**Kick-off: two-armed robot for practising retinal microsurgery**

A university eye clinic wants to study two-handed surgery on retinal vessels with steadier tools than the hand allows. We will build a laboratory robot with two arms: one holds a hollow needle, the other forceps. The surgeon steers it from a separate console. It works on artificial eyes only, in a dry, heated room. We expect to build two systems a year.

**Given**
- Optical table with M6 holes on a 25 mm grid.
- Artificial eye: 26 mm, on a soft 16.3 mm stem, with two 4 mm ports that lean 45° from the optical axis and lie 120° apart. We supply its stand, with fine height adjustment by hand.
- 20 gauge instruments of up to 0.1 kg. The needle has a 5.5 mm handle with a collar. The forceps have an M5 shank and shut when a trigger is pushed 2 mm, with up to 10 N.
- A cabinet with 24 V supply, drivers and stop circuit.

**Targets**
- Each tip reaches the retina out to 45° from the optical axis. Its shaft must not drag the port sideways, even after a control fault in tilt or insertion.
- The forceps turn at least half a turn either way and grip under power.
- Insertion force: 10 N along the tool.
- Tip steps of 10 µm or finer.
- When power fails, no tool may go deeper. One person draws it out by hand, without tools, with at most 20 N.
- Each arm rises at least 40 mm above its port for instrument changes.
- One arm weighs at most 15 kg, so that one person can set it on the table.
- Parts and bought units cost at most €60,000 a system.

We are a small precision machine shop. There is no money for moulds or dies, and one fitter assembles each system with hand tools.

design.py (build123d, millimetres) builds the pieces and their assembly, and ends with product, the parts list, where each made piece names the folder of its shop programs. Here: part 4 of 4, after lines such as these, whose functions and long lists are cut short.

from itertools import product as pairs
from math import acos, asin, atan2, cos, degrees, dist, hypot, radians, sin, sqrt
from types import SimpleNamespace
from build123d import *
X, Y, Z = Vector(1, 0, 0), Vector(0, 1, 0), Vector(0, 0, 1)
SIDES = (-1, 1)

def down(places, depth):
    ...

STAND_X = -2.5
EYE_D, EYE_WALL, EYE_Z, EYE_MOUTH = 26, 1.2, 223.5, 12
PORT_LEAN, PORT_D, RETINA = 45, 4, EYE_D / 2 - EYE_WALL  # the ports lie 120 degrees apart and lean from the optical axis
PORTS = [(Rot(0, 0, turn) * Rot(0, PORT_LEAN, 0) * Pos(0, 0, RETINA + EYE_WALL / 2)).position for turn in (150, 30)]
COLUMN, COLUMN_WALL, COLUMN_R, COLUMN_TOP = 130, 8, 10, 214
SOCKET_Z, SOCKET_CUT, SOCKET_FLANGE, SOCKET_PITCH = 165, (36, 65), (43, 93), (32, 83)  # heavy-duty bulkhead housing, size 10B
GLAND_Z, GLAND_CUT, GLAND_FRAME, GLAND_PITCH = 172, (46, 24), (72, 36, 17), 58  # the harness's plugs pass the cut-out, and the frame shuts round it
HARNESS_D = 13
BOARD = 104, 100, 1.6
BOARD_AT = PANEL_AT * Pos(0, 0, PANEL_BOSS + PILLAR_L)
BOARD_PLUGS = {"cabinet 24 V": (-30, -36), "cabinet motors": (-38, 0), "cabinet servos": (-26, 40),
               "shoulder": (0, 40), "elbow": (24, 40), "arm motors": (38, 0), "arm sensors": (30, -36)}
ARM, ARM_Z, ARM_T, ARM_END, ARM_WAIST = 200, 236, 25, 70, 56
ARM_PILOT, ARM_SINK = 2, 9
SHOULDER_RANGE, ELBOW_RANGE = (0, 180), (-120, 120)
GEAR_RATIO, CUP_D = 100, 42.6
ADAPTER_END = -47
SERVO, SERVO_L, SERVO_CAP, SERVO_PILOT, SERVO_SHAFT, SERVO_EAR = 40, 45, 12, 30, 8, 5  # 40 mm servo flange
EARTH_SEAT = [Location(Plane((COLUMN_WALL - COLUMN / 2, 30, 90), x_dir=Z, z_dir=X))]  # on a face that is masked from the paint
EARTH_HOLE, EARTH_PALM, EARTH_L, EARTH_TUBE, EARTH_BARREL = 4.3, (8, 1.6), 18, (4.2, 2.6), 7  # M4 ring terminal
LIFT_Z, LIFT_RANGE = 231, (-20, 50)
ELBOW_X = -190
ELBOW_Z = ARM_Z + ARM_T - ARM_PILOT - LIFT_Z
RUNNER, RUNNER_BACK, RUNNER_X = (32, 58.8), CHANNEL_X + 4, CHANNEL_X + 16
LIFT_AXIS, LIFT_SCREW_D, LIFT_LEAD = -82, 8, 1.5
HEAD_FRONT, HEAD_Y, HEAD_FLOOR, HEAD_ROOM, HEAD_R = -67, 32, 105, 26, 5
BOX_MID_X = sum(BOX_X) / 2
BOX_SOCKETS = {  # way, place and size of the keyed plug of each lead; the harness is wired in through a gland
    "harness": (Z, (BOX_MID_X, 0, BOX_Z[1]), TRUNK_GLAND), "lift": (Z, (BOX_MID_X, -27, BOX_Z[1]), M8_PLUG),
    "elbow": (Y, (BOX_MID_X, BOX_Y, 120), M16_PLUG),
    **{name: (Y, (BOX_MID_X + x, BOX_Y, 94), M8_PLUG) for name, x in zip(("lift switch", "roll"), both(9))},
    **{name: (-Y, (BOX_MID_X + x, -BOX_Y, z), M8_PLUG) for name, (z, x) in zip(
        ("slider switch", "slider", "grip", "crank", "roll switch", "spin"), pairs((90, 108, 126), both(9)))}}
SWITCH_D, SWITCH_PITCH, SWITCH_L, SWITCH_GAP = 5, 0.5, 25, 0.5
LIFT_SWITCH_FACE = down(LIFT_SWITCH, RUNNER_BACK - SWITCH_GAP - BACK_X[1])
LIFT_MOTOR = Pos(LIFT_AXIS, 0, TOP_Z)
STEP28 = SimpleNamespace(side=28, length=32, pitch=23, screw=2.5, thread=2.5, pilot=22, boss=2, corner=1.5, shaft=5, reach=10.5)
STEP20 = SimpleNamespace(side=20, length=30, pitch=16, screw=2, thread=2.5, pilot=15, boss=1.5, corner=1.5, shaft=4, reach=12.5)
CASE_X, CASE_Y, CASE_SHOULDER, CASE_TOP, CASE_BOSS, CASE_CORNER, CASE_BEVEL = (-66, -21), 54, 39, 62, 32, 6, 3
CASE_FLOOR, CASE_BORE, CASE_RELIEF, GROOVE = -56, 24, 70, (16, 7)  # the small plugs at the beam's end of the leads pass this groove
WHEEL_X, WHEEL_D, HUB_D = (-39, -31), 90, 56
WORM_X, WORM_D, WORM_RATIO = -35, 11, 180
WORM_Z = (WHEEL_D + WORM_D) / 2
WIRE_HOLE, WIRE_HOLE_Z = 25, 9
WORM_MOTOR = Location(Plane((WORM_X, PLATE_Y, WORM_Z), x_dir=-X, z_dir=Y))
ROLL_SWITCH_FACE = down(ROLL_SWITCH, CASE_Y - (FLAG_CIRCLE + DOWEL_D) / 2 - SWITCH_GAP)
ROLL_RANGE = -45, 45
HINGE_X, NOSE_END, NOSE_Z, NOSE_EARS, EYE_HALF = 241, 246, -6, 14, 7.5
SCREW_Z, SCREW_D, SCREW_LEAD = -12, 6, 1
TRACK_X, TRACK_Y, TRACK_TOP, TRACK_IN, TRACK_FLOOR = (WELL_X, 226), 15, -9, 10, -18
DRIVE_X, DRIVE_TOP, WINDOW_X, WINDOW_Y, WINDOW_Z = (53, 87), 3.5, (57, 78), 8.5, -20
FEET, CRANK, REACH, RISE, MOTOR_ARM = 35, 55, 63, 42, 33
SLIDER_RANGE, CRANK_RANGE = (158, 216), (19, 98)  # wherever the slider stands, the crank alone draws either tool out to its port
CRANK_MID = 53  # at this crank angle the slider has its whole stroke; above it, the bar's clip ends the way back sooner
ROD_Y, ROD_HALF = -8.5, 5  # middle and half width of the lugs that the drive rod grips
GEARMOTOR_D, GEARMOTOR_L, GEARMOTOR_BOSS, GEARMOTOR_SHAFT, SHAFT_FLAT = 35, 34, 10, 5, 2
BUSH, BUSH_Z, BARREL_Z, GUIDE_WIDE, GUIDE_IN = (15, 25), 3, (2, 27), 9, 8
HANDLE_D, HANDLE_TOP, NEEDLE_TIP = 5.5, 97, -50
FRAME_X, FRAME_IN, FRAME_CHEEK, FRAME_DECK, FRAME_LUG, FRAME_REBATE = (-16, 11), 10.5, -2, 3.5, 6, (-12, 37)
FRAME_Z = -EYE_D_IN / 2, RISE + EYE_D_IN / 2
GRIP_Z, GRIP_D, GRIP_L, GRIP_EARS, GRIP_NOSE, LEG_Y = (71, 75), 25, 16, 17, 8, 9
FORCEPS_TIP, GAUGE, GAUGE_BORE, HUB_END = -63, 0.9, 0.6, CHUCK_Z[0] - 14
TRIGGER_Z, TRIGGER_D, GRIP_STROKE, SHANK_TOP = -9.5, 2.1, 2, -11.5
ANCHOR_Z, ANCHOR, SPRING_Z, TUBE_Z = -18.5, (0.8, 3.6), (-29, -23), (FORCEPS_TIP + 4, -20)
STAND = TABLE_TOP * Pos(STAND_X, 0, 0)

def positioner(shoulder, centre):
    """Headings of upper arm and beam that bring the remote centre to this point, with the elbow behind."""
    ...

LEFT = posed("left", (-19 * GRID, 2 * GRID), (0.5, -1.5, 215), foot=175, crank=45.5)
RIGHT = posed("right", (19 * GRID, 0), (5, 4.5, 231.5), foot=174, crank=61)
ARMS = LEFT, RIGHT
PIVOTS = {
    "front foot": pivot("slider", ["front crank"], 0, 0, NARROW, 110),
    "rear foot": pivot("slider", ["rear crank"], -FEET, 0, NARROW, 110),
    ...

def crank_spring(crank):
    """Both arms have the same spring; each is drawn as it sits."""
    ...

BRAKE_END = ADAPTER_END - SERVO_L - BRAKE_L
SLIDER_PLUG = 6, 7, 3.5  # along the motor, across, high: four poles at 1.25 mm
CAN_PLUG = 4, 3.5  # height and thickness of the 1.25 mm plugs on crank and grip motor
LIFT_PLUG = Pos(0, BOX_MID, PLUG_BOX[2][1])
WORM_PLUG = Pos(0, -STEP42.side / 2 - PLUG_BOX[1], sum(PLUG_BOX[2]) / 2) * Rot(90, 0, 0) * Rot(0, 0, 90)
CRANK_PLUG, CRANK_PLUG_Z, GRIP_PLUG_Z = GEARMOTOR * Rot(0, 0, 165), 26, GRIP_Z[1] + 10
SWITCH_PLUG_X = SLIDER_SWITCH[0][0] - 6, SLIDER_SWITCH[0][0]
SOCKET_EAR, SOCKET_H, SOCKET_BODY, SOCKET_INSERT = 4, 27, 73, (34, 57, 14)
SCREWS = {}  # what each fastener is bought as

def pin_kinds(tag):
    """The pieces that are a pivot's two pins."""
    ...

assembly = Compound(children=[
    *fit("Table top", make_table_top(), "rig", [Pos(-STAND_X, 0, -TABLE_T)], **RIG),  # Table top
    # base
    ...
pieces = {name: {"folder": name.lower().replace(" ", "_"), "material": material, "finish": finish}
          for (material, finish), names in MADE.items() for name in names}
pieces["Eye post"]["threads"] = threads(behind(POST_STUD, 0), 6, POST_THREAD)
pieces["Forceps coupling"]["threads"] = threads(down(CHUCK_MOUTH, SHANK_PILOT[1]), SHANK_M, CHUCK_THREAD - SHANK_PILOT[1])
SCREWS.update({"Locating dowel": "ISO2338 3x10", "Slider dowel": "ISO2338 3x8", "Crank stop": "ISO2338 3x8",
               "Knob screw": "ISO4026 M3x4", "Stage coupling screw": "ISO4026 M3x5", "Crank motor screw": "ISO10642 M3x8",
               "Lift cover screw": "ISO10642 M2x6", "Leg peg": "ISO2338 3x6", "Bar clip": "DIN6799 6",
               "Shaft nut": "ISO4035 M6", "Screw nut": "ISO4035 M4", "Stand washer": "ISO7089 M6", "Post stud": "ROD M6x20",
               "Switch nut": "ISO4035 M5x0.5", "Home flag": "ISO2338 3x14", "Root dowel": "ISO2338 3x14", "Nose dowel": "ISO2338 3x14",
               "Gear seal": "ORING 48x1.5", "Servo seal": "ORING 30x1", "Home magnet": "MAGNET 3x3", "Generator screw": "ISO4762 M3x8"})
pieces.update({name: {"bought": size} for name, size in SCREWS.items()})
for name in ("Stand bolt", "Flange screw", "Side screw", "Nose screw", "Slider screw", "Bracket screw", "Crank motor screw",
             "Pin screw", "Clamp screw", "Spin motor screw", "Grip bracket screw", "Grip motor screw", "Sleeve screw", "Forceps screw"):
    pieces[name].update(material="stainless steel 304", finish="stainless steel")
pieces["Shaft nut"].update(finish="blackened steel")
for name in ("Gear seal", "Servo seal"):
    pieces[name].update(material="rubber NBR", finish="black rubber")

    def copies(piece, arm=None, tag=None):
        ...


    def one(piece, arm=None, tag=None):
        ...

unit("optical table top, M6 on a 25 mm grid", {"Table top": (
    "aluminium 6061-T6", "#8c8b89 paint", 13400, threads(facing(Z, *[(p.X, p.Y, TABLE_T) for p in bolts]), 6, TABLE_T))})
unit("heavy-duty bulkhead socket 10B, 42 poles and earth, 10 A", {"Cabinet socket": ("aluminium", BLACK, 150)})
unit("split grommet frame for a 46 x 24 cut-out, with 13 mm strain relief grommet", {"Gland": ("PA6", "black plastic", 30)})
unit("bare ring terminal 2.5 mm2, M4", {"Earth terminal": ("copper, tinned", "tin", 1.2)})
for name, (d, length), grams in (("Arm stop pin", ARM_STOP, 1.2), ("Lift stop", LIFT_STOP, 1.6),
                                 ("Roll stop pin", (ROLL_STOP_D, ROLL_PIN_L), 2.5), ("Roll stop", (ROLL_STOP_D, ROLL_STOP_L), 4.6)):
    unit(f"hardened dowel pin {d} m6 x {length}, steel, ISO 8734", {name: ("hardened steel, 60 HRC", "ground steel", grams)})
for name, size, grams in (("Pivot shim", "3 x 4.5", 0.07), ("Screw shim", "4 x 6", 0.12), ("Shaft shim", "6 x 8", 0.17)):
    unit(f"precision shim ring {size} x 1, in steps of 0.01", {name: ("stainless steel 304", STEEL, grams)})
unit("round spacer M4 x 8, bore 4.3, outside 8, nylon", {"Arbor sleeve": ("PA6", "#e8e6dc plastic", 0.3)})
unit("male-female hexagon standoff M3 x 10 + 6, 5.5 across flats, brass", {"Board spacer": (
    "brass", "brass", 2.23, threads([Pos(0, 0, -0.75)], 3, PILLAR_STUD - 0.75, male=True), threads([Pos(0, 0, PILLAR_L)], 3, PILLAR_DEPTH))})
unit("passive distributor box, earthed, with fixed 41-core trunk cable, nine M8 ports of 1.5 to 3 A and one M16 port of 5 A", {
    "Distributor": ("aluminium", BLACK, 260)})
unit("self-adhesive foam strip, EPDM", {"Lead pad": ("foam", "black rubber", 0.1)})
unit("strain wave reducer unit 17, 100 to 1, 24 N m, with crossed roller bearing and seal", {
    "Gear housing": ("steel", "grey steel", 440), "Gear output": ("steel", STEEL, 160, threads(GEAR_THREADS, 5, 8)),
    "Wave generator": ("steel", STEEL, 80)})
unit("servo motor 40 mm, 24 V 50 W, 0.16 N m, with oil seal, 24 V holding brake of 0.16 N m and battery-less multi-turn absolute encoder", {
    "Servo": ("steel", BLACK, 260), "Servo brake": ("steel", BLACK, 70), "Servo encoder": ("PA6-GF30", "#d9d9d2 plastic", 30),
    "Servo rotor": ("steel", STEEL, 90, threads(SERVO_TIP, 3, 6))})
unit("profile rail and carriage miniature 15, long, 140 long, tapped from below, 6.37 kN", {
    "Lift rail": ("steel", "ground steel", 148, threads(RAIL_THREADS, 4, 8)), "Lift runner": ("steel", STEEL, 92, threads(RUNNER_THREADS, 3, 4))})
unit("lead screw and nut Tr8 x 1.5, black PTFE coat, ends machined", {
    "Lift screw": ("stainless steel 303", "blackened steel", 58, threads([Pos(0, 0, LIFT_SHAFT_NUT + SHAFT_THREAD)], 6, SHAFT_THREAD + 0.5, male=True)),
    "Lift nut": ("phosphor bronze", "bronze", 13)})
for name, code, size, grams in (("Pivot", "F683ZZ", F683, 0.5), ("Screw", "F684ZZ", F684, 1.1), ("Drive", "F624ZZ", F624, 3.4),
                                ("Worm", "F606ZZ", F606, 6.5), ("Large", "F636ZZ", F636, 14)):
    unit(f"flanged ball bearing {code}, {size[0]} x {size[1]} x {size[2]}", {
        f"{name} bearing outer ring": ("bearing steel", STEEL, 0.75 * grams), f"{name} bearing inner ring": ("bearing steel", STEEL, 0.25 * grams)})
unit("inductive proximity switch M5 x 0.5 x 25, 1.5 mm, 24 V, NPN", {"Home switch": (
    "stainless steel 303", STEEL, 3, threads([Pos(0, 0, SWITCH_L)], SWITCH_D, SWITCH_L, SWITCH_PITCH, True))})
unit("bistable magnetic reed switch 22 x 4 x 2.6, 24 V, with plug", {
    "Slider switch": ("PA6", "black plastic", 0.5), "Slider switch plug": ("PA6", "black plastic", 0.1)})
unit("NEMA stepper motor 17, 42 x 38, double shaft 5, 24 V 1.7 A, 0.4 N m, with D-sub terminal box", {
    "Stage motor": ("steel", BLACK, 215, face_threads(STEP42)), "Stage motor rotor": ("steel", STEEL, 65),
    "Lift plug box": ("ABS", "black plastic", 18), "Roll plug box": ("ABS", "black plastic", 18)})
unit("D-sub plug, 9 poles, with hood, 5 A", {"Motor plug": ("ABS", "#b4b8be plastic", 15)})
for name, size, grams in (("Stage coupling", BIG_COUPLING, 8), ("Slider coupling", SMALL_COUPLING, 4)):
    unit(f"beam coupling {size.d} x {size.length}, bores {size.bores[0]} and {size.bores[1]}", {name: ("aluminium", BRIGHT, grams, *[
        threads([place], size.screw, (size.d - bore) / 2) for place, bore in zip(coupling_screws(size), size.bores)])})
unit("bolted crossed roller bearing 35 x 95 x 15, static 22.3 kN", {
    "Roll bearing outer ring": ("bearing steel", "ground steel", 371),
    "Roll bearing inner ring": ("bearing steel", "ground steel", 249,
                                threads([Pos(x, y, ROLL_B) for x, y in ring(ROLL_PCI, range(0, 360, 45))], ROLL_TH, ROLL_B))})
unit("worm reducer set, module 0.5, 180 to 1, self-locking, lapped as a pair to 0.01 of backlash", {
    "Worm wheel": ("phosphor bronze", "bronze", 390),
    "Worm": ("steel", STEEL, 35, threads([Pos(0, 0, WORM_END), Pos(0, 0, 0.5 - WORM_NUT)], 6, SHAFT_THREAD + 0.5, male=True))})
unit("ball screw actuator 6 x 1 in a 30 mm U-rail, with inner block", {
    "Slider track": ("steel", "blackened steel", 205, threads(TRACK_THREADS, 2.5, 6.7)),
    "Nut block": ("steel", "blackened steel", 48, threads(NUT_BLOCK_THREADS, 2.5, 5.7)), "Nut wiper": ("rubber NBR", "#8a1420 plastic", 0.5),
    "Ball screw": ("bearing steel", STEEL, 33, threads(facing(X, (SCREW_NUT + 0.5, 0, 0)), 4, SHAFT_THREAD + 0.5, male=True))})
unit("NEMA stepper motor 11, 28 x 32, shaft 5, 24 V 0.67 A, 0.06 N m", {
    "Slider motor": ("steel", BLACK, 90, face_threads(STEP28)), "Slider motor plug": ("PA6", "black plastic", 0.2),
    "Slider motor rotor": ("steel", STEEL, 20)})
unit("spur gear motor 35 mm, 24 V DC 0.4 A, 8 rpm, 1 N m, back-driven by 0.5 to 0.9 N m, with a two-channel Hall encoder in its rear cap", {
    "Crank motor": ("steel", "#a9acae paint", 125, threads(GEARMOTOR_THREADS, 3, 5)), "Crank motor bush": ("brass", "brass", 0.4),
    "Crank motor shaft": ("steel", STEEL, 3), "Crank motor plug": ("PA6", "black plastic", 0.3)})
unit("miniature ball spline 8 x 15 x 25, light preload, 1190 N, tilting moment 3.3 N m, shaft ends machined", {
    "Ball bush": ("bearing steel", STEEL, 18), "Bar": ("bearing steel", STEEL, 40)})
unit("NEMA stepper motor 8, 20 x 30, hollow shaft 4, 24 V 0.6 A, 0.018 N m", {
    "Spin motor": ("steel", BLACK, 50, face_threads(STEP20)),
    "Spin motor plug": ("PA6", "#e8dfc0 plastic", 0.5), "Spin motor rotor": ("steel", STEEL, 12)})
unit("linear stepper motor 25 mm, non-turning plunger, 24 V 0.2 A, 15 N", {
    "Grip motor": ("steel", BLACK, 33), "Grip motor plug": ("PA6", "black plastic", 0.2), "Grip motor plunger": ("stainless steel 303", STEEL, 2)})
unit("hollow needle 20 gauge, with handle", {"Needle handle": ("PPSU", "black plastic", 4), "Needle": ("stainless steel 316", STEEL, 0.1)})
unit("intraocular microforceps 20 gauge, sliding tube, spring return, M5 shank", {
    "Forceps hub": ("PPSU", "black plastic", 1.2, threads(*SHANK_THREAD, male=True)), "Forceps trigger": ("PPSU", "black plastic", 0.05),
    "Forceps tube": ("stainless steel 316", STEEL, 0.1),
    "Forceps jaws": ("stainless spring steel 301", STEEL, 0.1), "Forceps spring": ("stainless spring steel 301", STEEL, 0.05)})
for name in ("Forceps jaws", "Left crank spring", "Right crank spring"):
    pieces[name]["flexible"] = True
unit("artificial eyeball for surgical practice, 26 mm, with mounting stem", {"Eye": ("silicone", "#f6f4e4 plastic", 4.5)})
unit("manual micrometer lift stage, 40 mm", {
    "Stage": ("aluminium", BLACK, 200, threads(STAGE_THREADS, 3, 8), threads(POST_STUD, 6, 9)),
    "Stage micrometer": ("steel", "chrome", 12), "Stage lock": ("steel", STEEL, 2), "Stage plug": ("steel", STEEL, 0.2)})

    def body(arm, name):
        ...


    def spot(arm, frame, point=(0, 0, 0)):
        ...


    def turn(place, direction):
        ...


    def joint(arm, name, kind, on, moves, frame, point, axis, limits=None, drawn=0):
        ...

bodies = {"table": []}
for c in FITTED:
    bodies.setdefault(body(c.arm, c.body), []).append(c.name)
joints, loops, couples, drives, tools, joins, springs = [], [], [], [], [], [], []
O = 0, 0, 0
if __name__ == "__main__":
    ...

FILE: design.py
    for arm in ARMS:
        # The controller moves slider and crank together: in work it keeps the tilt within 35 to 100 degrees,
        # and the guide link 25 to 67 from the nose hinge, just short of the bar's clip
        bend = (arm.heading - arm.upper + 180) % 360 - 180
        joints += [joint(arm, *row) for row in [
            ("shoulder", "hinge", "base", "upper arm", "upper arm", O, Z, SHOULDER_RANGE, arm.upper),
            ("elbow", "hinge", "upper arm", "forearm", "elbow gear", O, -Z, ELBOW_RANGE, bend),
            ("lift", "slide", "forearm", "carriage", "carriage", (RUNNER_X, 0, 0), Z, LIFT_RANGE, arm.centre[2] - LIFT_Z),
            ("roll", "hinge", "carriage", "beam", "beam", (WHEEL_X[0], 0, 0), X, ROLL_RANGE),
            ("slider", "slide", "beam", "slider", "slider", (-FEET / 2, 0, SCREW_Z), X, SLIDER_RANGE, arm.foot),
            ("crank", "hinge", "slider", "motor arm", "motor arm", (0, ROD_Y, 0), -Y, CRANK_RANGE, arm.crank),
            ("rod", "hinge", "motor arm", "drive rod", "drive rod", (0, ROD_Y, 0), -Y),
            ("rear foot", "hinge", "slider", "rear crank", "rear crank", O, -Y),
            ("front foot", "hinge", "slider", "front crank", "front crank", O, -Y),
            ("crank top", "hinge", "rear crank", "coupler", "coupler", (-FEET, 0, 0), -Y),
            ("tilt", "hinge", "coupler", "guide link", "guide link", O, Y),
            ("telescope", "slide", "guide link", "bar", "guide link", (0, 0, BUSH_Z), Z),
            ("guide top", "hinge", "guide link", "top link", "top link", O, -Y),
            ("head foot", "hinge", "coupler", "tool head", "tool head", O, Y),
            ("shoulder rotor", "hinge", "base", "shoulder rotor", "shoulder gear", (0, 0, ADAPTER_END), Z),
            ("elbow rotor", "hinge", "forearm", "elbow rotor", "elbow gear", (0, 0, ADAPTER_END), Z),
            ("lift screw", "hinge", "forearm", "lift screw", "forearm", (LIFT_AXIS, 0, HEAD_FLOOR), Z),
            ("worm", "hinge", "carriage", "worm", "carriage", (WORM_X, 0, WORM_Z), Y),
            ("ball screw", "hinge", "beam", "ball screw", "beam", (DRIVE_X[1], 0, SCREW_Z), X)]]
        next(j for j in joints if j["name"] == f"{arm.side} slider")["after"] = {f"{arm.side} crank": CRANK_MID - arm.crank}
        for name, outer in (("crank lug", "drive rod"), ("middle", "front crank"), ("head top", "top link"), ("nose", "beam")):
            p = PIVOTS[name]
            loops.append({"between": [body(arm, outer), body(arm, p.inner)], "at": spot(arm, p.inner, p.at), "axis": turn(arm.at[p.inner], Y)})
        for rotor, driven, ratio, first, second, tag in (
                ("shoulder rotor", "shoulder", -GEAR_RATIO, "Wave generator", "Gear output", "shoulder gear"),
                ("elbow rotor", "elbow", -GEAR_RATIO, "Wave generator", "Gear output", "elbow gear"),
                ("lift screw", "lift", -360 / LIFT_LEAD, "Lift screw", "Lift nut", None),
                ("worm", "roll", WORM_RATIO, "Worm", "Worm wheel", None),
                ("ball screw", "slider", -360 / SCREW_LEAD, "Ball screw", "Nut block", None)):
            couples.append({"follows": f"{arm.side} {rotor}", "drive": f"{arm.side} {driven}", "ratio": ratio,
                            "between": [one(first, arm, tag), one(second, arm, tag)], "unit": True})
        # Ratings at the joint. Servos: 0.16 N m x 100 x 70%, and their drives stop at 5 A. At their drivers' currents the steppers
        # hold 0.355, 0.235 and 0.036 N m. That is the peak, through 27% (lead screw), 30% (worm) and 90% (ball screw); half of it is rated.
        for name, case, rotor, tag, rated, peak, speed in (
                ("shoulder", "Servo", "Servo rotor", "shoulder gear", 11, 18, 90), ("elbow", "Servo", "Servo rotor", "elbow gear", 11, 18, 90),
                ("lift", "Stage motor", "Stage motor rotor", "lift motor", 200, 400, 10), ("roll", "Stage motor", "Stage motor rotor", "roll motor", 6, 12, 28),
                ("slider", "Slider motor", "Slider motor rotor", None, 100, 200, 10), ("crank", "Crank motor", "Crank motor shaft", None, 1, 2, 40)):
            drives.append({"joint": f"{arm.side} {name}", "by": [one(case, arm, tag), one(rotor, arm, tag)], "rated": rated, "peak": peak, "speed": speed,
                           "brake": case == "Servo"})
        tip, z = ("Needle", NEEDLE_TIP) if arm is LEFT else ("Forceps jaws", FORCEPS_TIP)
        tools.append({"on": one(tip, arm), "at": spot(arm, "tool head", (0, 0, z)), "payload_kg": 0.1})
        coil = copies(f"{arm.side.capitalize()} crank spring", arm)[0]
        tips = [list((coil.at * face).center()) for face in crank_spring(arm.crank).faces().filter_by(GeomType.PLANE).sort_by(Axis.Z)]
        springs.append({"copy": coil.name, "from": [body(arm, "rear crank"), tips[0]], "to": [body(arm, "drive rod"), tips[-1]]})

        def join(first, second, how, tags=(None, None)):
            joins.extend([c.name, one(second, arm, tags[1]), how] for c in copies(first, arm, tags[0]))

        for tag, link in (("front crank", "Front crank"), ("rear crank", "Rear crank"), ("drive rod", "Drive rod"), ("coupler", "Coupler"),
                          ("top link", "Top link"), ("beam", "Nose")):
            join("Pivot bearing outer ring", link, "press", (tag, None))
        join("Screw bearing outer ring", "Lift body", "press", ("forearm", None))
        join("Screw bearing outer ring", "End block", "press", ("beam", None))
        joins += [[c.name, bush.name, "press"] for c, bush in zip(copies("Worm bearing outer ring", arm), copies("Eccentric bush", arm))]
        join("Leg peg", "Rear crank", "press", ("rear crank", None))
        join("Leg peg", "Drive rod", "press", ("drive rod", None))
        join("Screw bearing inner ring", "Lift screw", "press", ("forearm", None))
        # The D-sub plugs grip by their shells, and their two jack screws lock them
        join("Motor plug", "Lift plug box", "press", ("lift motor", None))
        join("Motor plug", "Roll plug box", "press", ("roll motor", None))
        for first, second in (("Home flag", "Platter"), ("Root dowel", "Beam floor"), ("Nose dowel", "Beam floor"),
                              ("Arm stop pin", "Upper arm"), ("Roll stop pin", "Platter"), ("Roll stop", "Table housing"),
                              ("Slider dowel", "Slider"), ("Crank stop", "Motor bracket"), ("Lift stop", "Lift head"),
                              ("Large bearing outer ring", "Lift head"), ("Drive bearing outer ring", "Drive block")):
            join(first, second, "press")
        for tag, holder in (("carriage", "Table housing"), ("beam", "Beam floor"), ("slider", "Slider")):
            join("Locating dowel", holder, "press", (tag, None))
        join("Bar", "Bar eye", "glue")  # with retaining compound, which sets after the linkage is pinned and has clocked the bar
        for nut, shaft, tag in (("Shaft nut", "Lift screw", "forearm"), ("Shaft nut", "Worm", "carriage"), ("Screw nut", "Ball screw", "beam")):
            join(nut, shaft, "glue", (tag, None))  # thread locker, as these shafts turn both ways
        join("Nut wiper", "Nut block", "press")
        for first, second in (("Ball bush", "Guide link"), ("Slider switch", "Slider track"), ("Home magnet", "Slider"), ("Lead pad", "Lead clamp"),
                              ("Needle sleeve", "Needle")):
            join(first, second, "glue")
    joins += [["Eye-1", "Eye post-1", "press"], ["Card-1", "Eye post-1", "rests"]]
    joints += [joint(RIGHT, "spin", "hinge", "tool head", "spindle", "tool head", O, Z),
               joint(RIGHT, "grip", "slide", "tool head", "mandrel", "tool head", (0, 0, GRIP_Z[1]), -Z, (0, GRIP_STROKE)),
               joint(RIGHT, "tube", "slide", "spindle", "tube", "tool head", (0, 0, TRIGGER_Z), -Z, (0, GRIP_STROKE))]
    springs.append({"copy": "Forceps spring-1", "from": ["right spindle", spot(RIGHT, "tool head", (0, 0, SPRING_Z[0]))],
                    "to": ["right tube", spot(RIGHT, "tool head", (0, 0, SPRING_Z[1]))]})
    drives += [{"joint": "right spin", "by": ["Spin motor-1", "Spin motor rotor-1"], "rated": 0.009, "peak": 0.018, "speed": 360},
               {"joint": "right grip", "by": ["Grip motor-1", "Grip motor plunger-1"], "rated": 15, "peak": 25, "speed": 5}]

    # ============================================================ order of assembly
    # Set screws, generator screws and all screws from the carriage outward go in with medium thread locker. The pivots' shims are
    # picked 0.01 under their gaps and stuck to the inner links with grease; each pin is pushed home against its shim, which preloads
    # the bearings, and is then locked. The beam's leads are drawn through groove and bore small plug first, before their clamp goes on.
    # The shim of each locating pair is picked to its gap, measured with 15 N on the inner rings; its nut then gets 1.5 N m (M6) or
    # 0.6 (M4) and thread locker. Before the roll motor goes on, both eccentric bushes are turned until the worm just runs free over the
    # whole range, and clamped; their screws stay in reach for taking up wear. The crank spring goes in slack; once it is
    # pinned, its long leg is wound round behind the rod's peg.
    def put(arm, piece, way=Z, travel=40, tag=None, along=(), pick=slice(None), singly=False):
        """Steps that bring a piece's copies in from way, in the piece's own frame; along: the other parts of its unit."""
        steps = {}
        for k, c in list(enumerate(copies(piece, arm, tag)))[pick]:
            others = [copies(name, arm, tag) for name in along]
            names = [c.name] + [o.name for group in others for o in (group if len(copies(piece, arm, tag)) == 1 else group[k:k + 1])]
            direction = turn(c.at, way)
            key = k if along or singly else tuple(round(v, 4) + 0 for v in direction)
            steps.setdefault(key, {"put": [], "from": direction, "travel": travel})["put"] += names
        return list(steps.values())

    def drive_in(arm, piece, tag=None, pick=slice(None)):
        return put(arm, piece, Z, float(SCREWS[piece].rpartition("x")[2]) + 3, tag, pick=pick, singly=piece == "Stand bolt")

    def bearings(arm, kind, tag, pick=slice(None)):
        return put(arm, f"{kind} bearing outer ring", Z, {"Large": 24, "Drive": 32, "Pivot": 4}.get(kind, 12), tag, [f"{kind} bearing inner ring"], pick)

    def pair(arm, kind, tag, shim):
        return bearings(arm, kind, tag, slice(0, 1)) + put(arm, shim, Z, 25, tag) + bearings(arm, kind, tag, slice(1, 2))

    def aside(arm, name, frame, way, travel, *steps):
        """A group that is built on the bench and then fitted."""
        name = f"{arm.side} {name}" if arm else name
        return [{"group": name, "steps": [step for some in steps for step in some]},
                {"put": ["@" + name], "from": turn(arm.at[frame] if arm else STAND, way), "travel": travel}]

    def link(arm, name, way, travel, *more):
        return aside(arm, name, "beam", way, travel, put(arm, name.capitalize()), bearings(arm, "Pivot", name), *more)

    def shims(arm, *names, pick=slice(0, 2)):
        return [step for name in names for step in put(arm, "Pivot shim", X if name == "crank lug" else Z, 20, name, pick=pick)]

    def pin(arm, name):
        pins = [step for piece in dict.fromkeys(pin_kinds(name)) for step in put(arm, piece, Z, 25 if piece == "Arbor pin" else 15, name)]
        return pins + put(arm, "Pin screw", Z, 12 if name == "head foot" else 6, name, singly=True)

    def joint_drive(arm, tag):
        return aside(arm, tag, tag, -Z, 40, put(arm, "Gear housing", Z, 40, tag, ["Gear output"]),
                     aside(arm, tag + " motor", tag, -Z, 30, put(arm, "Motor adapter", Z, 40, tag), put(arm, "Servo seal", -Z, 10, tag),
                           put(arm, "Servo", -Z, 30, tag, ["Servo brake", "Servo encoder", "Servo rotor"]), put(arm, "Servo screw", Z, 70, tag),
                           put(arm, "Wave generator", Z, 25, tag), drive_in(arm, "Generator screw", tag), put(arm, "Gear seal", Z, 15, tag)))

    def stage_motor(arm, tag, box, plate, way, plate_screw):
        """The motor is screwed to its plate on the bench, and the two are fitted as one."""
        steps = aside(arm, tag, "forearm", way, 30, put(arm, "Stage motor", Z, 40, tag, ["Stage motor rotor", box]),
                      put(arm, "Stage coupling", -Z, 15, tag), drive_in(arm, "Stage coupling screw", tag, slice(1, 2)),
                      put(arm, plate, -way), put(arm, "Stage motor screw", Z, 20, tag),
                      put(arm, "Knob", Z, 15, tag), drive_in(arm, "Knob screw", tag))
        return steps + drive_in(arm, plate_screw) + drive_in(arm, "Stage coupling screw", tag, slice(0, 1)) + put(arm, "Motor plug", Z, 10, tag)

    def arm_steps(a):
        steps = aside(a, "base", "base", Z, 30,
                      put(a, "Base foot"), put(a, "Base column"), drive_in(a, "Foot screw"),
                      put(a, "Cabinet socket", -X), drive_in(a, "Socket screw"), put(a, "Gland", X), put(a, "Gland screw", Z, 30),
                      put(a, "Earth terminal", Z, 140), put(a, "Earth screw", Z, 140),
                      aside(a, "lid", "base", Z, 90, put(a, "Base lid"), put(a, "Shoulder ring"), joint_drive(a, "shoulder gear"),
                            drive_in(a, "Shoulder gear screw")),
                      drive_in(a, "Lid screw"),
                      aside(a, "panel", "base", X, 40, put(a, "Service panel"), put(a, "Board spacer"), put(a, "Interface board"), drive_in(a, "Board screw")),
                      drive_in(a, "Panel screw"))
        steps += aside(a, "upper arm", "upper arm", Z, 40, put(a, "Upper arm"), put(a, "Arm stop pin", Z, 12)) + drive_in(a, "Shoulder screw")
        steps += aside(a, "forearm", "forearm", Z, 30, put(a, "Forearm"), joint_drive(a, "elbow gear"), drive_in(a, "Elbow gear screw"))
        steps += drive_in(a, "Elbow screw")
        steps += aside(a, "lift", "forearm", X, 30,
                       put(a, "Lift body"), drive_in(a, "Lift flank screw"), put(a, "Lift rail", X, 50, None, ["Lift runner"]), drive_in(a, "Rail screw"),
                       bearings(a, "Screw", "forearm"), put(a, "Home switch", Z, 15, "forearm"), put(a, "Switch nut", Z, 20, "forearm"),
                       put(a, "Lift carriage", X), drive_in(a, "Runner screw"),
                       put(a, "Lift screw", Z, 160, None, ["Lift nut"]), drive_in(a, "Lift nut screw"),
                       put(a, "Back plate", -X), drive_in(a, "Lift body screw"),
                       aside(a, "lift head", "forearm", Z, 40, put(a, "Lift head"), put(a, "Lift stop", Z, 10), pair(a, "Large", "forearm", "Shaft shim")),
                       drive_in(a, "Lift head screw"), put(a, "Lift cover", X, 10), drive_in(a, "Lift cover screw"),
                       put(a, "Shaft nut", Z, 20, "forearm"), stage_motor(a, "lift motor", "Lift plug box", "Lift top plate", Z, "Top plate screw"),
                       put(a, "Distributor", -X), put(a, "Distributor screw", Z, 45))
        steps += drive_in(a, "Pad screw") + put(a, "Table housing", X) + drive_in(a, "Housing screw") + drive_in(a, "Housing top screw")
        steps += put(a, "Roll bearing outer ring", Z, 40, None, ["Roll bearing inner ring"]) + drive_in(a, "Roll bearing screw")
        steps += put(a, "Worm wheel", X) + put(a, "Worm", Z, 90) + put(a, "Shaft shim", -Z, 15, "carriage")
        for k, side in enumerate(SIDES):
            this = slice(k, k + 1)
            steps += aside(a, f"eccentric {k + 1}", "carriage", side * Y, 35, put(a, "Eccentric bush", pick=this), bearings(a, "Worm", "carriage", this))
        steps += drive_in(a, "Eccentric screw") + put(a, "Shaft nut", Z, 15, "carriage")
        steps += put(a, "Roll stop", Z, 35) + put(a, "Locating dowel", Z, 10, "carriage")
        steps += aside(a, "platter", "beam", X, 40, put(a, "Platter"), put(a, "Home flag", Z, 10), put(a, "Roll stop pin", Z, 20)) + drive_in(a, "Platter screw")
        steps += stage_motor(a, "roll motor", "Roll plug box", "Worm motor plate", Y, "Motor plate screw")
        steps += put(a, "Home switch", Z, 15, "carriage") + put(a, "Switch nut", Z, 20, "carriage")
        steps += aside(a, "beam", "beam", X, 20,
                       put(a, "Beam floor"), put(a, "Root dowel", Z, 10), put(a, "Nose dowel", Z, 10),
                       put(a, "Slider track", Z, 30, None, ["Nut block", "Nut wiper", "Ball screw"]), drive_in(a, "Track screw"),
                       put(a, "Slider switch", along=["Slider switch plug"]),
                       aside(a, "drive block", "beam", -X, 30, put(a, "Drive block"), pair(a, "Drive", "beam", "Screw shim")),
                       put(a, "Locating dowel", Z, 14, "beam"), drive_in(a, "Drive block screw"), put(a, "Screw nut", Z, 30),
                       aside(a, "end block", "beam", X, 15, put(a, "End block"), bearings(a, "Screw", "beam")), drive_in(a, "End block screw"),
                       put(a, "Slider coupling", Z, 25), put(a, "Slider motor", Z, 20, None, ["Slider motor rotor", "Slider motor plug"]),
                       put(a, "Slider motor screw", Z, 40), drive_in(a, "Slider coupling screw"),
                       aside(a, "nose", "beam", X, 15, put(a, "Nose"), bearings(a, "Pivot", "beam")), drive_in(a, "Nose screw"),
                       put(a, "Beam side A", -Y), put(a, "Beam side B", Y), drive_in(a, "Side screw"),
                       put(a, f"{a.side.capitalize()} flange", -X), drive_in(a, "Side root screw"), drive_in(a, "Floor root screw"))
        steps += drive_in(a, "Flange screw")
        steps += aside(a, "slider", "slider", Z, 40, put(a, "Slider"), put(a, "Home magnet", -Z, 10), put(a, "Slider dowel", -Z, 10),
                       put(a, "Locating dowel", Z, 12, "slider"), shims(a, "front foot", "rear foot"))
        steps += drive_in(a, "Slider screw") + link(a, "front crank", Z, 30) + pin(a, "front foot")
        steps += link(a, "rear crank", Z, 60, put(a, "Leg peg", Z, 10, "rear crank"), shims(a, "crank lug", "crank top")) + pin(a, "rear foot")
        motor, motor_in = aside(a, "crank motor", "beam", Z, 0, put(a, "Motor bracket"), put(a, "Crank stop", Z, 10),
                                put(a, "Crank motor", Z, 20, None, ["Crank motor bush", "Crank motor plug", "Crank motor shaft"]),
                                drive_in(a, "Crank motor screw"), put(a, "Motor arm", -Y, 15), drive_in(a, "Motor arm screw"), shims(a, "arm tip"))
        steps += [motor, {"put": motor_in["put"], "path": [turn(a.at["beam"], way) for way in (-5 * Y, 60 * Z)]}] + drive_in(a, "Bracket screw")
        rod, rod_in = link(a, "drive rod", Z, 0, put(a, "Leg peg", Z, 10, "drive rod"))
        steps += [rod, {"put": rod_in["put"], "path": [turn(a.at["drive rod"], -12 * X), turn(a.at["motor arm"], 40 * X)]}]
        spring, spring_in = aside(a, "spring", "rear crank", Z, 0, put(a, "Arbor sleeve"), put(a, f"{a.side.capitalize()} crank spring", Z, 12))
        steps += [spring, {"put": spring_in["put"], "path": [turn(a.at["rear crank"], (-16, 0, 24)), turn(a.at["beam"], 50 * Z)]}]
        steps += pin(a, "crank lug") + pin(a, "arm tip")
        steps += aside(a, "bar eye", "bar", Z, 15, put(a, "Bar eye"), shims(a, "nose")) + pin(a, "nose")
        steps += aside(a, "guide link", "guide link", Z, 90, put(a, "Guide link"), put(a, "Ball bush", Z, 120, None, ["Bar"]), shims(a, "middle", "guide top"))
        steps += put(a, "Bar clip", -X, 12) + shims(a, "middle", pick=slice(2, 4))
        steps += link(a, "coupler", Z, 60) + pin(a, "crank top") + pin(a, "middle") + link(a, "top link", Z, 20) + pin(a, "guide top")
        return aside(a, "arm", "base", Z, 30, steps) + drive_in(a, "Foot bolt")

    order = put(None, "Table top")
    order += aside(None, "stand", None, Z, 20, put(None, "Stage", Z, 40, None, ["Stage micrometer", "Stage lock", "Stage plug"]),
                   put(None, "Stand spacer", -Z), drive_in(None, "Stage screw"), put(None, "Stand riser", -Z), put(None, "Stand foot", -Z),
                   drive_in(None, "Riser screw"))
    order += put(None, "Stand washer", Z, 10, singly=True) + drive_in(None, "Stand bolt") + drive_in(None, "Post stud")
    order += put(None, "Eye post", Z, 20) + put(None, "Card", Z, 120) + put(None, "Eye", Z, 20) + arm_steps(LEFT) + arm_steps(RIGHT)
    order += aside(LEFT, "tool", "tool head", Z, 70, put(LEFT, "Tool clamp"), put(LEFT, "Needle handle", -Z, 110, None, ["Needle"]),
                   put(LEFT, "Needle sleeve", -Z, 45), drive_in(LEFT, "Clamp screw"),
                   shims(LEFT, "head foot", "head top"))
    spin_motor = put(RIGHT, "Spin motor", X, 30, None, ["Spin motor plug", "Spin motor rotor"])[0]
    sideways = [turn(RIGHT.at["tool head"], way) for way in (1.6 * Z, 30 * X)]
    order += aside(RIGHT, "tool", "tool head", Z, 90, put(RIGHT, "Head frame"), [{"put": spin_motor["put"], "path": sideways}],
                   drive_in(RIGHT, "Spin motor screw"), put(RIGHT, "Forceps coupling", -Z, 15), drive_in(RIGHT, "Forceps screw"),
                   put(RIGHT, "Forceps hub", -Z, 15, None, ["Forceps trigger", "Forceps tube", "Forceps spring", "Forceps jaws"]),
                   put(RIGHT, "Mandrel", Z, 70), put(RIGHT, "Mandrel sleeve", Z, 15), put(RIGHT, "Grip bracket", Z, 30), drive_in(RIGHT, "Grip bracket screw"),
                   put(RIGHT, "Grip motor", Z, 30, None, ["Grip motor plug", "Grip motor plunger"]), drive_in(RIGHT, "Grip motor screw"),
                   drive_in(RIGHT, "Sleeve screw"), shims(RIGHT, "head foot", "head top"))
    order += [step for arm in ARMS for name in ("head foot", "head top") for step in pin(arm, name)]
    for arm in ARMS:
        order += aside(arm, "lead clamp", "carriage", -X, 12, put(arm, "Lead clamp"), put(arm, "Lead pad", X, 10)) + drive_in(arm, "Lead clamp screw")

    def aim(arm, tilt, bar, centre=None):
        """Joint values for a tool at this tilt and bar length, about this centre."""
        crank = 90 - degrees(acos(bar * sin(radians(tilt)) / CRANK))
        values = {"crank": crank - arm.crank, "slider": HINGE_X - bar * cos(radians(tilt)) - CRANK * cos(radians(crank)) - arm.foot}
        if centre:
            upper, heading = positioner(arm.shoulder, centre)
            values.update(shoulder=upper - arm.upper, elbow=heading - upper - arm.heading + arm.upper, lift=centre[2] - arm.centre[2])
        return {f"{arm.side} {name}": round(value, 2) for name, value in values.items()}

    eye = Vector(STAND_X, 0, EYE_Z)
    left_port = tuple(eye + PORTS[0])
    left_park, right_park = [tuple(eye + port + Vector(side * 25, 20, 35)) for port, side in zip(PORTS, SIDES)]

    def through_ports(y=None, depth=None):
        """Joint values with both remote centres on their ports. The tools point at spots 3 apart and 0.5 over the retina, y from the
        optical axis, or else along the ports' own axes; their tips are at those spots, or this deep past the ports."""
        values = {}
        for arm, port, tip, side in zip(ARMS, PORTS, (NEEDLE_TIP, FORCEPS_TIP), SIDES):
            line = -port if y is None else Vector(1.5 * side, y, -sqrt((RETINA - 0.5) ** 2 - 1.5 ** 2 - y ** 2)) - port
            centre = tuple(eye + port)
            way = line.rotate(Axis.Z, -positioner(arm.shoulder, centre)[1])
            values.update(aim(arm, way.get_angle(X), -tip - (depth or line.length), centre))
            values[f"{arm.side} roll"] = round(degrees(atan2(way.Y, -way.Z)), 2)
        return values

    # A tool goes in and out along its port's axis, where the linkage has the stroke to clear it, and is steered only inside the eye.
    # Shoulder, elbow and lift stand still from before the tips go in until they are out again
    OUTSIDE, MID_EYE = -3, 12
    show = [
        {"move": {**aim(LEFT, 50, 2 - NEEDLE_TIP, left_port), **aim(RIGHT, 45, 2 - FORCEPS_TIP)}, "seconds": 0.6},  # withdraw
        {"move": {**aim(LEFT, 50, 2 - NEEDLE_TIP, left_park), **aim(RIGHT, 45, 2 - FORCEPS_TIP, right_park)}, "seconds": 0.8},  # park
        {"move": {**through_ports(depth=OUTSIDE), "right grip": GRIP_STROKE}, "seconds": 1},  # set both centres on the ports, jaws shut
        {"move": through_ports(depth=MID_EYE), "seconds": 0.5},  # insert
        {"move": {**through_ports(-8), "right grip": 0}, "seconds": 0.7},  # steer to the retina, and open the jaws
        {"move": {"right grip": GRIP_STROKE}, "seconds": 0.3},  # grasp
        {"move": {**through_ports(0), "right spin": 90}, "seconds": 0.7},  # follow a vessel across the retina
        {"move": {**through_ports(8), "right spin": 180}, "seconds": 0.7},
        {"move": {"right grip": 0}, "seconds": 0.3},  # let go
        {"move": {**through_ports(depth=MID_EYE), "right grip": GRIP_STROKE}, "seconds": 0.7},  # back to the middle, jaws shut
        {"move": through_ports(depth=OUTSIDE), "seconds": 0.5}]  # and out

    # ============================================================ cables
    # Rails of each arm, all through its 42-pole socket (10 A a pole) and three bundles of single cores to the board, whose plugs bear 5 A a pole:
    #   24 V motors, 16 A at most, from the drivers; 24 V brakes, 0.25 A each; 24 V sensors, 0.5 A fuse on the interface board;
    #   5 V encoders, 0.5 A, from the board's converter.
    # shoulder servo and encoder   servo drive, 24 V, 3 A, 5 A peak      shoulder lead (8)
    # elbow servo and encoder      servo drive, 24 V, 3 A, 5 A peak      harness (13), distributor, elbow lead (8)
    # the two brakes               the servo drives' brake outputs       the same leads; their diodes are on the board
    # lift and roll motors         microstep drivers, 24 V, 1.5 and 1 A  harness, distributor, D-sub leads (5)
    # slider motor                 microstep driver, 24 V, 0.4 A         harness, distributor, slider lead (3) through the rotary table
    # crank motor and encoder      DC servo amplifier, 24 V, 0.8 A peak  harness, distributor, crank lead (3) through the rotary table
    # spin and grip motors         microstep drivers, 24 V, 0.6 and 0.2 A  harness, distributor, head leads (3 and 2) through the rotary table
    # three home switches          24 V inputs, pulled up on the board   harness, distributor, switch leads (3 and 2)
    # earth                        the socket's earth contact            earth screw in the column; harness to the distributor's case,
    #                                                                    and the leads' screens from there to the motors' cases
    # The harness has 3 cores of 0.75 mm2, 37 of 0.25 and the earth. PPSU handle, hub and trigger insulate the steel that enters the eye.
    # The drivers of lift, roll and slider are set by their switches to these currents, so that no stall overloads a bearing.
    # Shoulder and elbow know their angles from their multi-turn encoders. The crank first rises at a low current until its upper pin or
    # the bar's clip stops it, and comes down 25 degrees; the slider then homes near mid stroke, and the crank on its lower pin.
    # The grip homes against its motor's own back stop, and the spin needs no home. Nothing is homed with a tool in the eye.
    # The harness and the leads in beam and linkage are tied to the links that they pass; the ties are left out
    def cable(arm, d, *points, finish="black rubber"):
        """A lead through points (link, place, direction), each given in its link's frame."""
        through = [[body(arm, on), spot(arm, on, at), turn(arm.at[on], Vector(way).normalized())] for on, at, way in points]
        return {"d": d, "finish": finish, "through": through}

    def from_box(name):
        way, place, (_, length) = BOX_SOCKETS[name]
        return "forearm", Vector(place) + way * length, way

    def on_board(name, way):
        return "base", (BOARD_AT * Pos(*BOARD_PLUGS[name], BOARD[2] + 10)).position, way

    def hanging_loop(plug, y, z, r=24):
        """From the cabinet's socket a lead hangs down to z in its own lane of the column, and rises to its plug."""
        end = on_board(plug, X)
        x, _, top = end[1]
        return [("base", (x - 3 * r, y, z + r), -Z), ("base", (x - 2 * r, y, z), X), ("base", (x - r, y, z + r), Z), ("base", (x - r, y, top - r), Z), end]

    def through_table(name, d, z, y, reach):
        """From the distributor in a hanging loop, ahead of the upper arm's sweep, to the housing's groove, and through its bore and the flange."""
        groove = CASE_X[0] + GROOVE[1] - d / 2 - 0.1
        return [from_box(name), ("forearm", (-110, -84 - reach, 62), (0.5, 0, -1)),
                ("carriage", (-90, -80 - reach, -42 - reach), (1, 0, -0.4)), ("carriage", (groove, -80 - reach / 2, -24), Z),
                ("carriage", (groove, -CASE_Y - 4, z), Y), ("carriage", (groove, y - 11, z), Y), ("carriage", (groove + 11, y, z), X),
                ("beam", (0, y, WIRE_HOLE_Z + z / 2), X)]

    ENCODER_END, PLUG_END, INSIDE, INSERT = SERVO_CAP - BRAKE_END, 42, COLUMN / 2 - COLUMN_WALL, SOCKET_INSERT[2] - COLUMN / 2
    earth = (EARTH_SEAT[0] * Pos(EARTH_L - EARTH_PALM[0] / 2, 0, EARTH_TUBE[0] / 2)).position
    crank_plug = CRANK_PLUG * Pos(GEARMOTOR_D / 2 + CAN_PLUG[0], 0, CRANK_PLUG_Z)
    grip_plug = Rot(0, 0, 210) * Pos(GRIP_D / 2 - 0.2 + CAN_PLUG[0], 0, GRIP_PLUG_Z)
    cables = []

    for a in ARMS:
        lift_plug, roll_plug = [(place * Pos(0, 0, PLUG_END)).position for place in (LIFT_MOTOR * LIFT_PLUG, WORM_MOTOR * WORM_PLUG)]
        lift_switch, roll_switch = [down(face, -SWITCH_L)[0].position for face in (LIFT_SWITCH_FACE, ROLL_SWITCH_FACE)]
        # The harness rises on the side of the base that the arm never swings over, lies on the upper arm, and arches over the elbow
        front, stage_lead = (-1, "black rubber") if a is LEFT else (1, "#e4e2da rubber")
        cables += [
            # Each lead of the board has a loop in the column, so that the panel comes 80 out with all plugs mated
            *[cable(a, d, ("base", (INSERT, 10 * side, SOCKET_Z), X), ("base", (-26, 26 * side, SOCKET_Z - 24), (0, 0.6 * side, -1)),
                    *hanging_loop(plug, y, 40)) for plug, d, side, y in (("cabinet 24 V", 4, 1, 42), ("cabinet servos", 7, -1, -50))],
            cable(a, 7, ("base", (INSERT, 0, SOCKET_Z - 15), X), ("base", (-27, 0, SOCKET_Z - 39), -Z), *hanging_loop("cabinet motors", 1, 52)),
            cable(a, 8, on_board("shoulder", -X), ("base", (-26, -40, 80), -X), ("base", (-52, -30, 54), (0, 0.3, -1)), ("base", (-26, -17, 28), (1, 0.3, 0)),
                  ("base", (0, -10, 54), Z), ("base", (0, -10, ARM_Z + ARM_PILOT - ENCODER_END), Z)),
            cable(a, 3, ("base", (INSERT, 14, SOCKET_Z - 24), X), ("base", (-42, 24, 124), (-0.3, 0.3, -1)), ("base", earth, -Z), finish="#8fb31d rubber"),
            *[cable(a, d, on_board(plug, -X), ("base", (-14, y, 80), Z), ("base", (29, y, 140), Z), ("base", (INSIDE, y / 8, GLAND_Z), X), ("base", (COLUMN / 2, 0, GLAND_Z), X))
              for plug, d, y in (("arm motors", 7, 16), ("elbow", 6, -26), ("arm sensors", 4, 26))],  # the harness's three branches, and its earth core
            cable(a, 3, ("base", earth, Z), ("base", (-30, 46, 130), (1, 0.3, 0.6)), ("base", (30, 34, GLAND_Z), (1, -0.8, 0)), ("base", (COLUMN / 2, 0, GLAND_Z), X),
                  finish="#8fb31d rubber"),
            cable(a, HARNESS_D, ("base", (COLUMN / 2, 0, GLAND_Z), X), ("base", (COLUMN / 2 + GLAND_FRAME[2], 0, GLAND_Z), X),
                  ("base", (126, 50 * front, 200), (0, front, 0.9)), ("base", (64, 96 * front, 274), (-1, 0, 0.5)),
                  ("upper arm", (-22, 0, ARM_T + 22), (1, -0.2 * front, -0.2)), ("upper arm", (ARM / 2 - 18, 0, ARM_T + HARNESS_D / 2 + 0.2), X),
                  ("upper arm", (ARM - 66, 0, 120), Z), ("forearm", (BOX_MID_X - 14, 34 * front, 212), (0.5, -front, 0)), (*from_box("harness")[:2], -Z)),
            cable(a, 8, from_box("elbow"), ("forearm", (-158, 112, 152), (-0.3, 0, 1)), ("forearm", (ELBOW_X, 56, 190), (-0.3, -1, 0)),
                  ("forearm", (ELBOW_X, 8, ELBOW_Z + ENCODER_END), -Z)),
            cable(a, 5, from_box("lift"), ("forearm", (BOX_MID_X, -27, lift_plug.Z - 4), Z), ("forearm", lift_plug, -Z), finish=stage_lead),
            cable(a, 5, from_box("roll"), ("forearm", (-108, 88, 58), (0.4, 0, -1)), ("carriage", (-96, 84, -48), (0.1, 0, -1)),
                  ("carriage", (-68, 78, -82), X), ("carriage", (roll_plug.X, roll_plug.Y, -44), Z), ("carriage", roll_plug, Z), finish=stage_lead),
            cable(a, 3, from_box("lift switch"), ("forearm", (-124, 76, 66), (1, -0.6, -0.8)), ("forearm", (-108, 38, 10), -Z),
                  ("forearm", (-140, 32, -36), (-1, -0.3, -0.2)), ("forearm", lift_switch + Vector(-10, 0, 0), X), ("forearm", lift_switch, X)),
            cable(a, 3, from_box("roll switch"), ("forearm", (-110, -104, 62), (0.5, 0, -1)), ("carriage", (-84, -102, -56), X),
                  ("carriage", (roll_switch.X, -88, -18), Z), ("carriage", roll_switch, Y)),
            cable(a, 3, *through_table("slider", 3, -6.2, 0, 0), ("beam", (20, 0, 9), X),
                  ("beam", (DRIVE_X[0] - 1 - SLIDER_PLUG[0], 0, SCREW_Z + (STEP28.side + SLIDER_PLUG[2]) / 2), X), finish="#1d3f8f rubber"),
            cable(a, 2, *through_table("slider switch", 2, -3.3, 5, 4), ("beam", (40, 12, 7), X), ("beam", (DRIVE_X[1], 12.5, DRIVE_TOP + 1.3), X),
                  ("beam", (110, 12.5, TRACK_TOP + 1.3), X), ("beam", (SWITCH_PLUG_X[0], 12.5, TRACK_TOP + 1.3), X), finish="#7a1c1c rubber"),
            # One loose turn over the slider motor pays out the slider's stroke
            cable(a, 3, *through_table("crank", 3, -0.4, -5, 8), ("beam", (20, -14, 13), (1, -0.4, 0.2)), ("slider", (-137, -19, 15), X),
                  ("slider", (-118, 0, 16.5), Y), ("slider", (-137, 19, 17), -X), ("beam", (19, 0, 19), -Y), ("slider", (-137, -14, 21), (1, 0.2, 0)),
                  ("slider", (-113, 16, 20), (1, 0.9, 0)), ("slider", crank_plug.position, turn(crank_plug, -X)))]
    # The head's leads hang in a loop beside the beam for the slider's stroke, and then pass close by the pivots
    for name, d, z, y, reach, end in (
            ("grip", 2, 2.5, 2, 12, [("tool head", grip_plug.position, turn(grip_plug, -X))]),
            ("spin", 3, 5.4, -2, 16, [("tool head", (-GRIP_D / 2 - 7, -11, GRIP_Z[1] + 11), Z), ("tool head", (-3, -6, GRIP_Z[1] + GRIP_L + 4.5), X),
                                      ("tool head", (GRIP_D / 2 + 2, -2, GRIP_Z[1] + GRIP_L), (1, 0.2, -1)), ("tool head", (GRIP_D / 2 + 9, 0, GRIP_Z[0] - 8), -Z),
                                      ("tool head", (STEP20.side / 2 + 1.5, 0, FRAME_DECK + STEP20.length), -Z)])):
        side = -15 - 3 * d
        cables.append(cable(RIGHT, d, *through_table(name, d, z, y, reach), ("beam", (22, side + 4, 10 + d), (1, -0.8, 0)), ("beam", (44, side - 6, -6), (0.3, 0, -1)),
                            ("slider", (-102, side - 6, -44), X), ("slider", (-72, side - 6, -12), (0.4, 0, 1)), ("slider", (-46, side - 2, 6), X),
                            ("slider", (-8, side, 6), (1, 0, 0.6)), ("coupler", (-4, side, -6), (1, 0, 1)), ("coupler", (REACH - 24, side, 0), X),
                            ("tool head", (-6, side, 16), Z), ("tool head", (-22, side, 66), (-0.3, 0.2, 1)), *end))
    product = {
        "name": "Two-arm robot for retinal microsurgery", "yearly": 2, "pieces": pieces, "bodies": bodies, "joins": joins,
        "joints": joints, "loops": loops, "couples": couples, "drives": drives, "tools": tools,
        "followers": [{"joint": "right tube", "between": ["Forceps trigger-1", "Mandrel-1"], "toward": -1}],
        "bends": [["Forceps jaws-1", "Forceps tube-1"]],
        "springs": springs, "cables": cables, "order": order, "show": show,
        "spec": {"grams": 39000, "volts": 24,
                 "loads": [{"on": one(holder, arm), "newtons": 10, "way": turn(arm.at["tool head"], Z), "at": spot(arm, "tool head", (0, 0, FRAME_Z[0]))}
                           for arm, holder in zip(ARMS, ("Tool clamp", "Head frame"))]},  # the force of insertion
    }
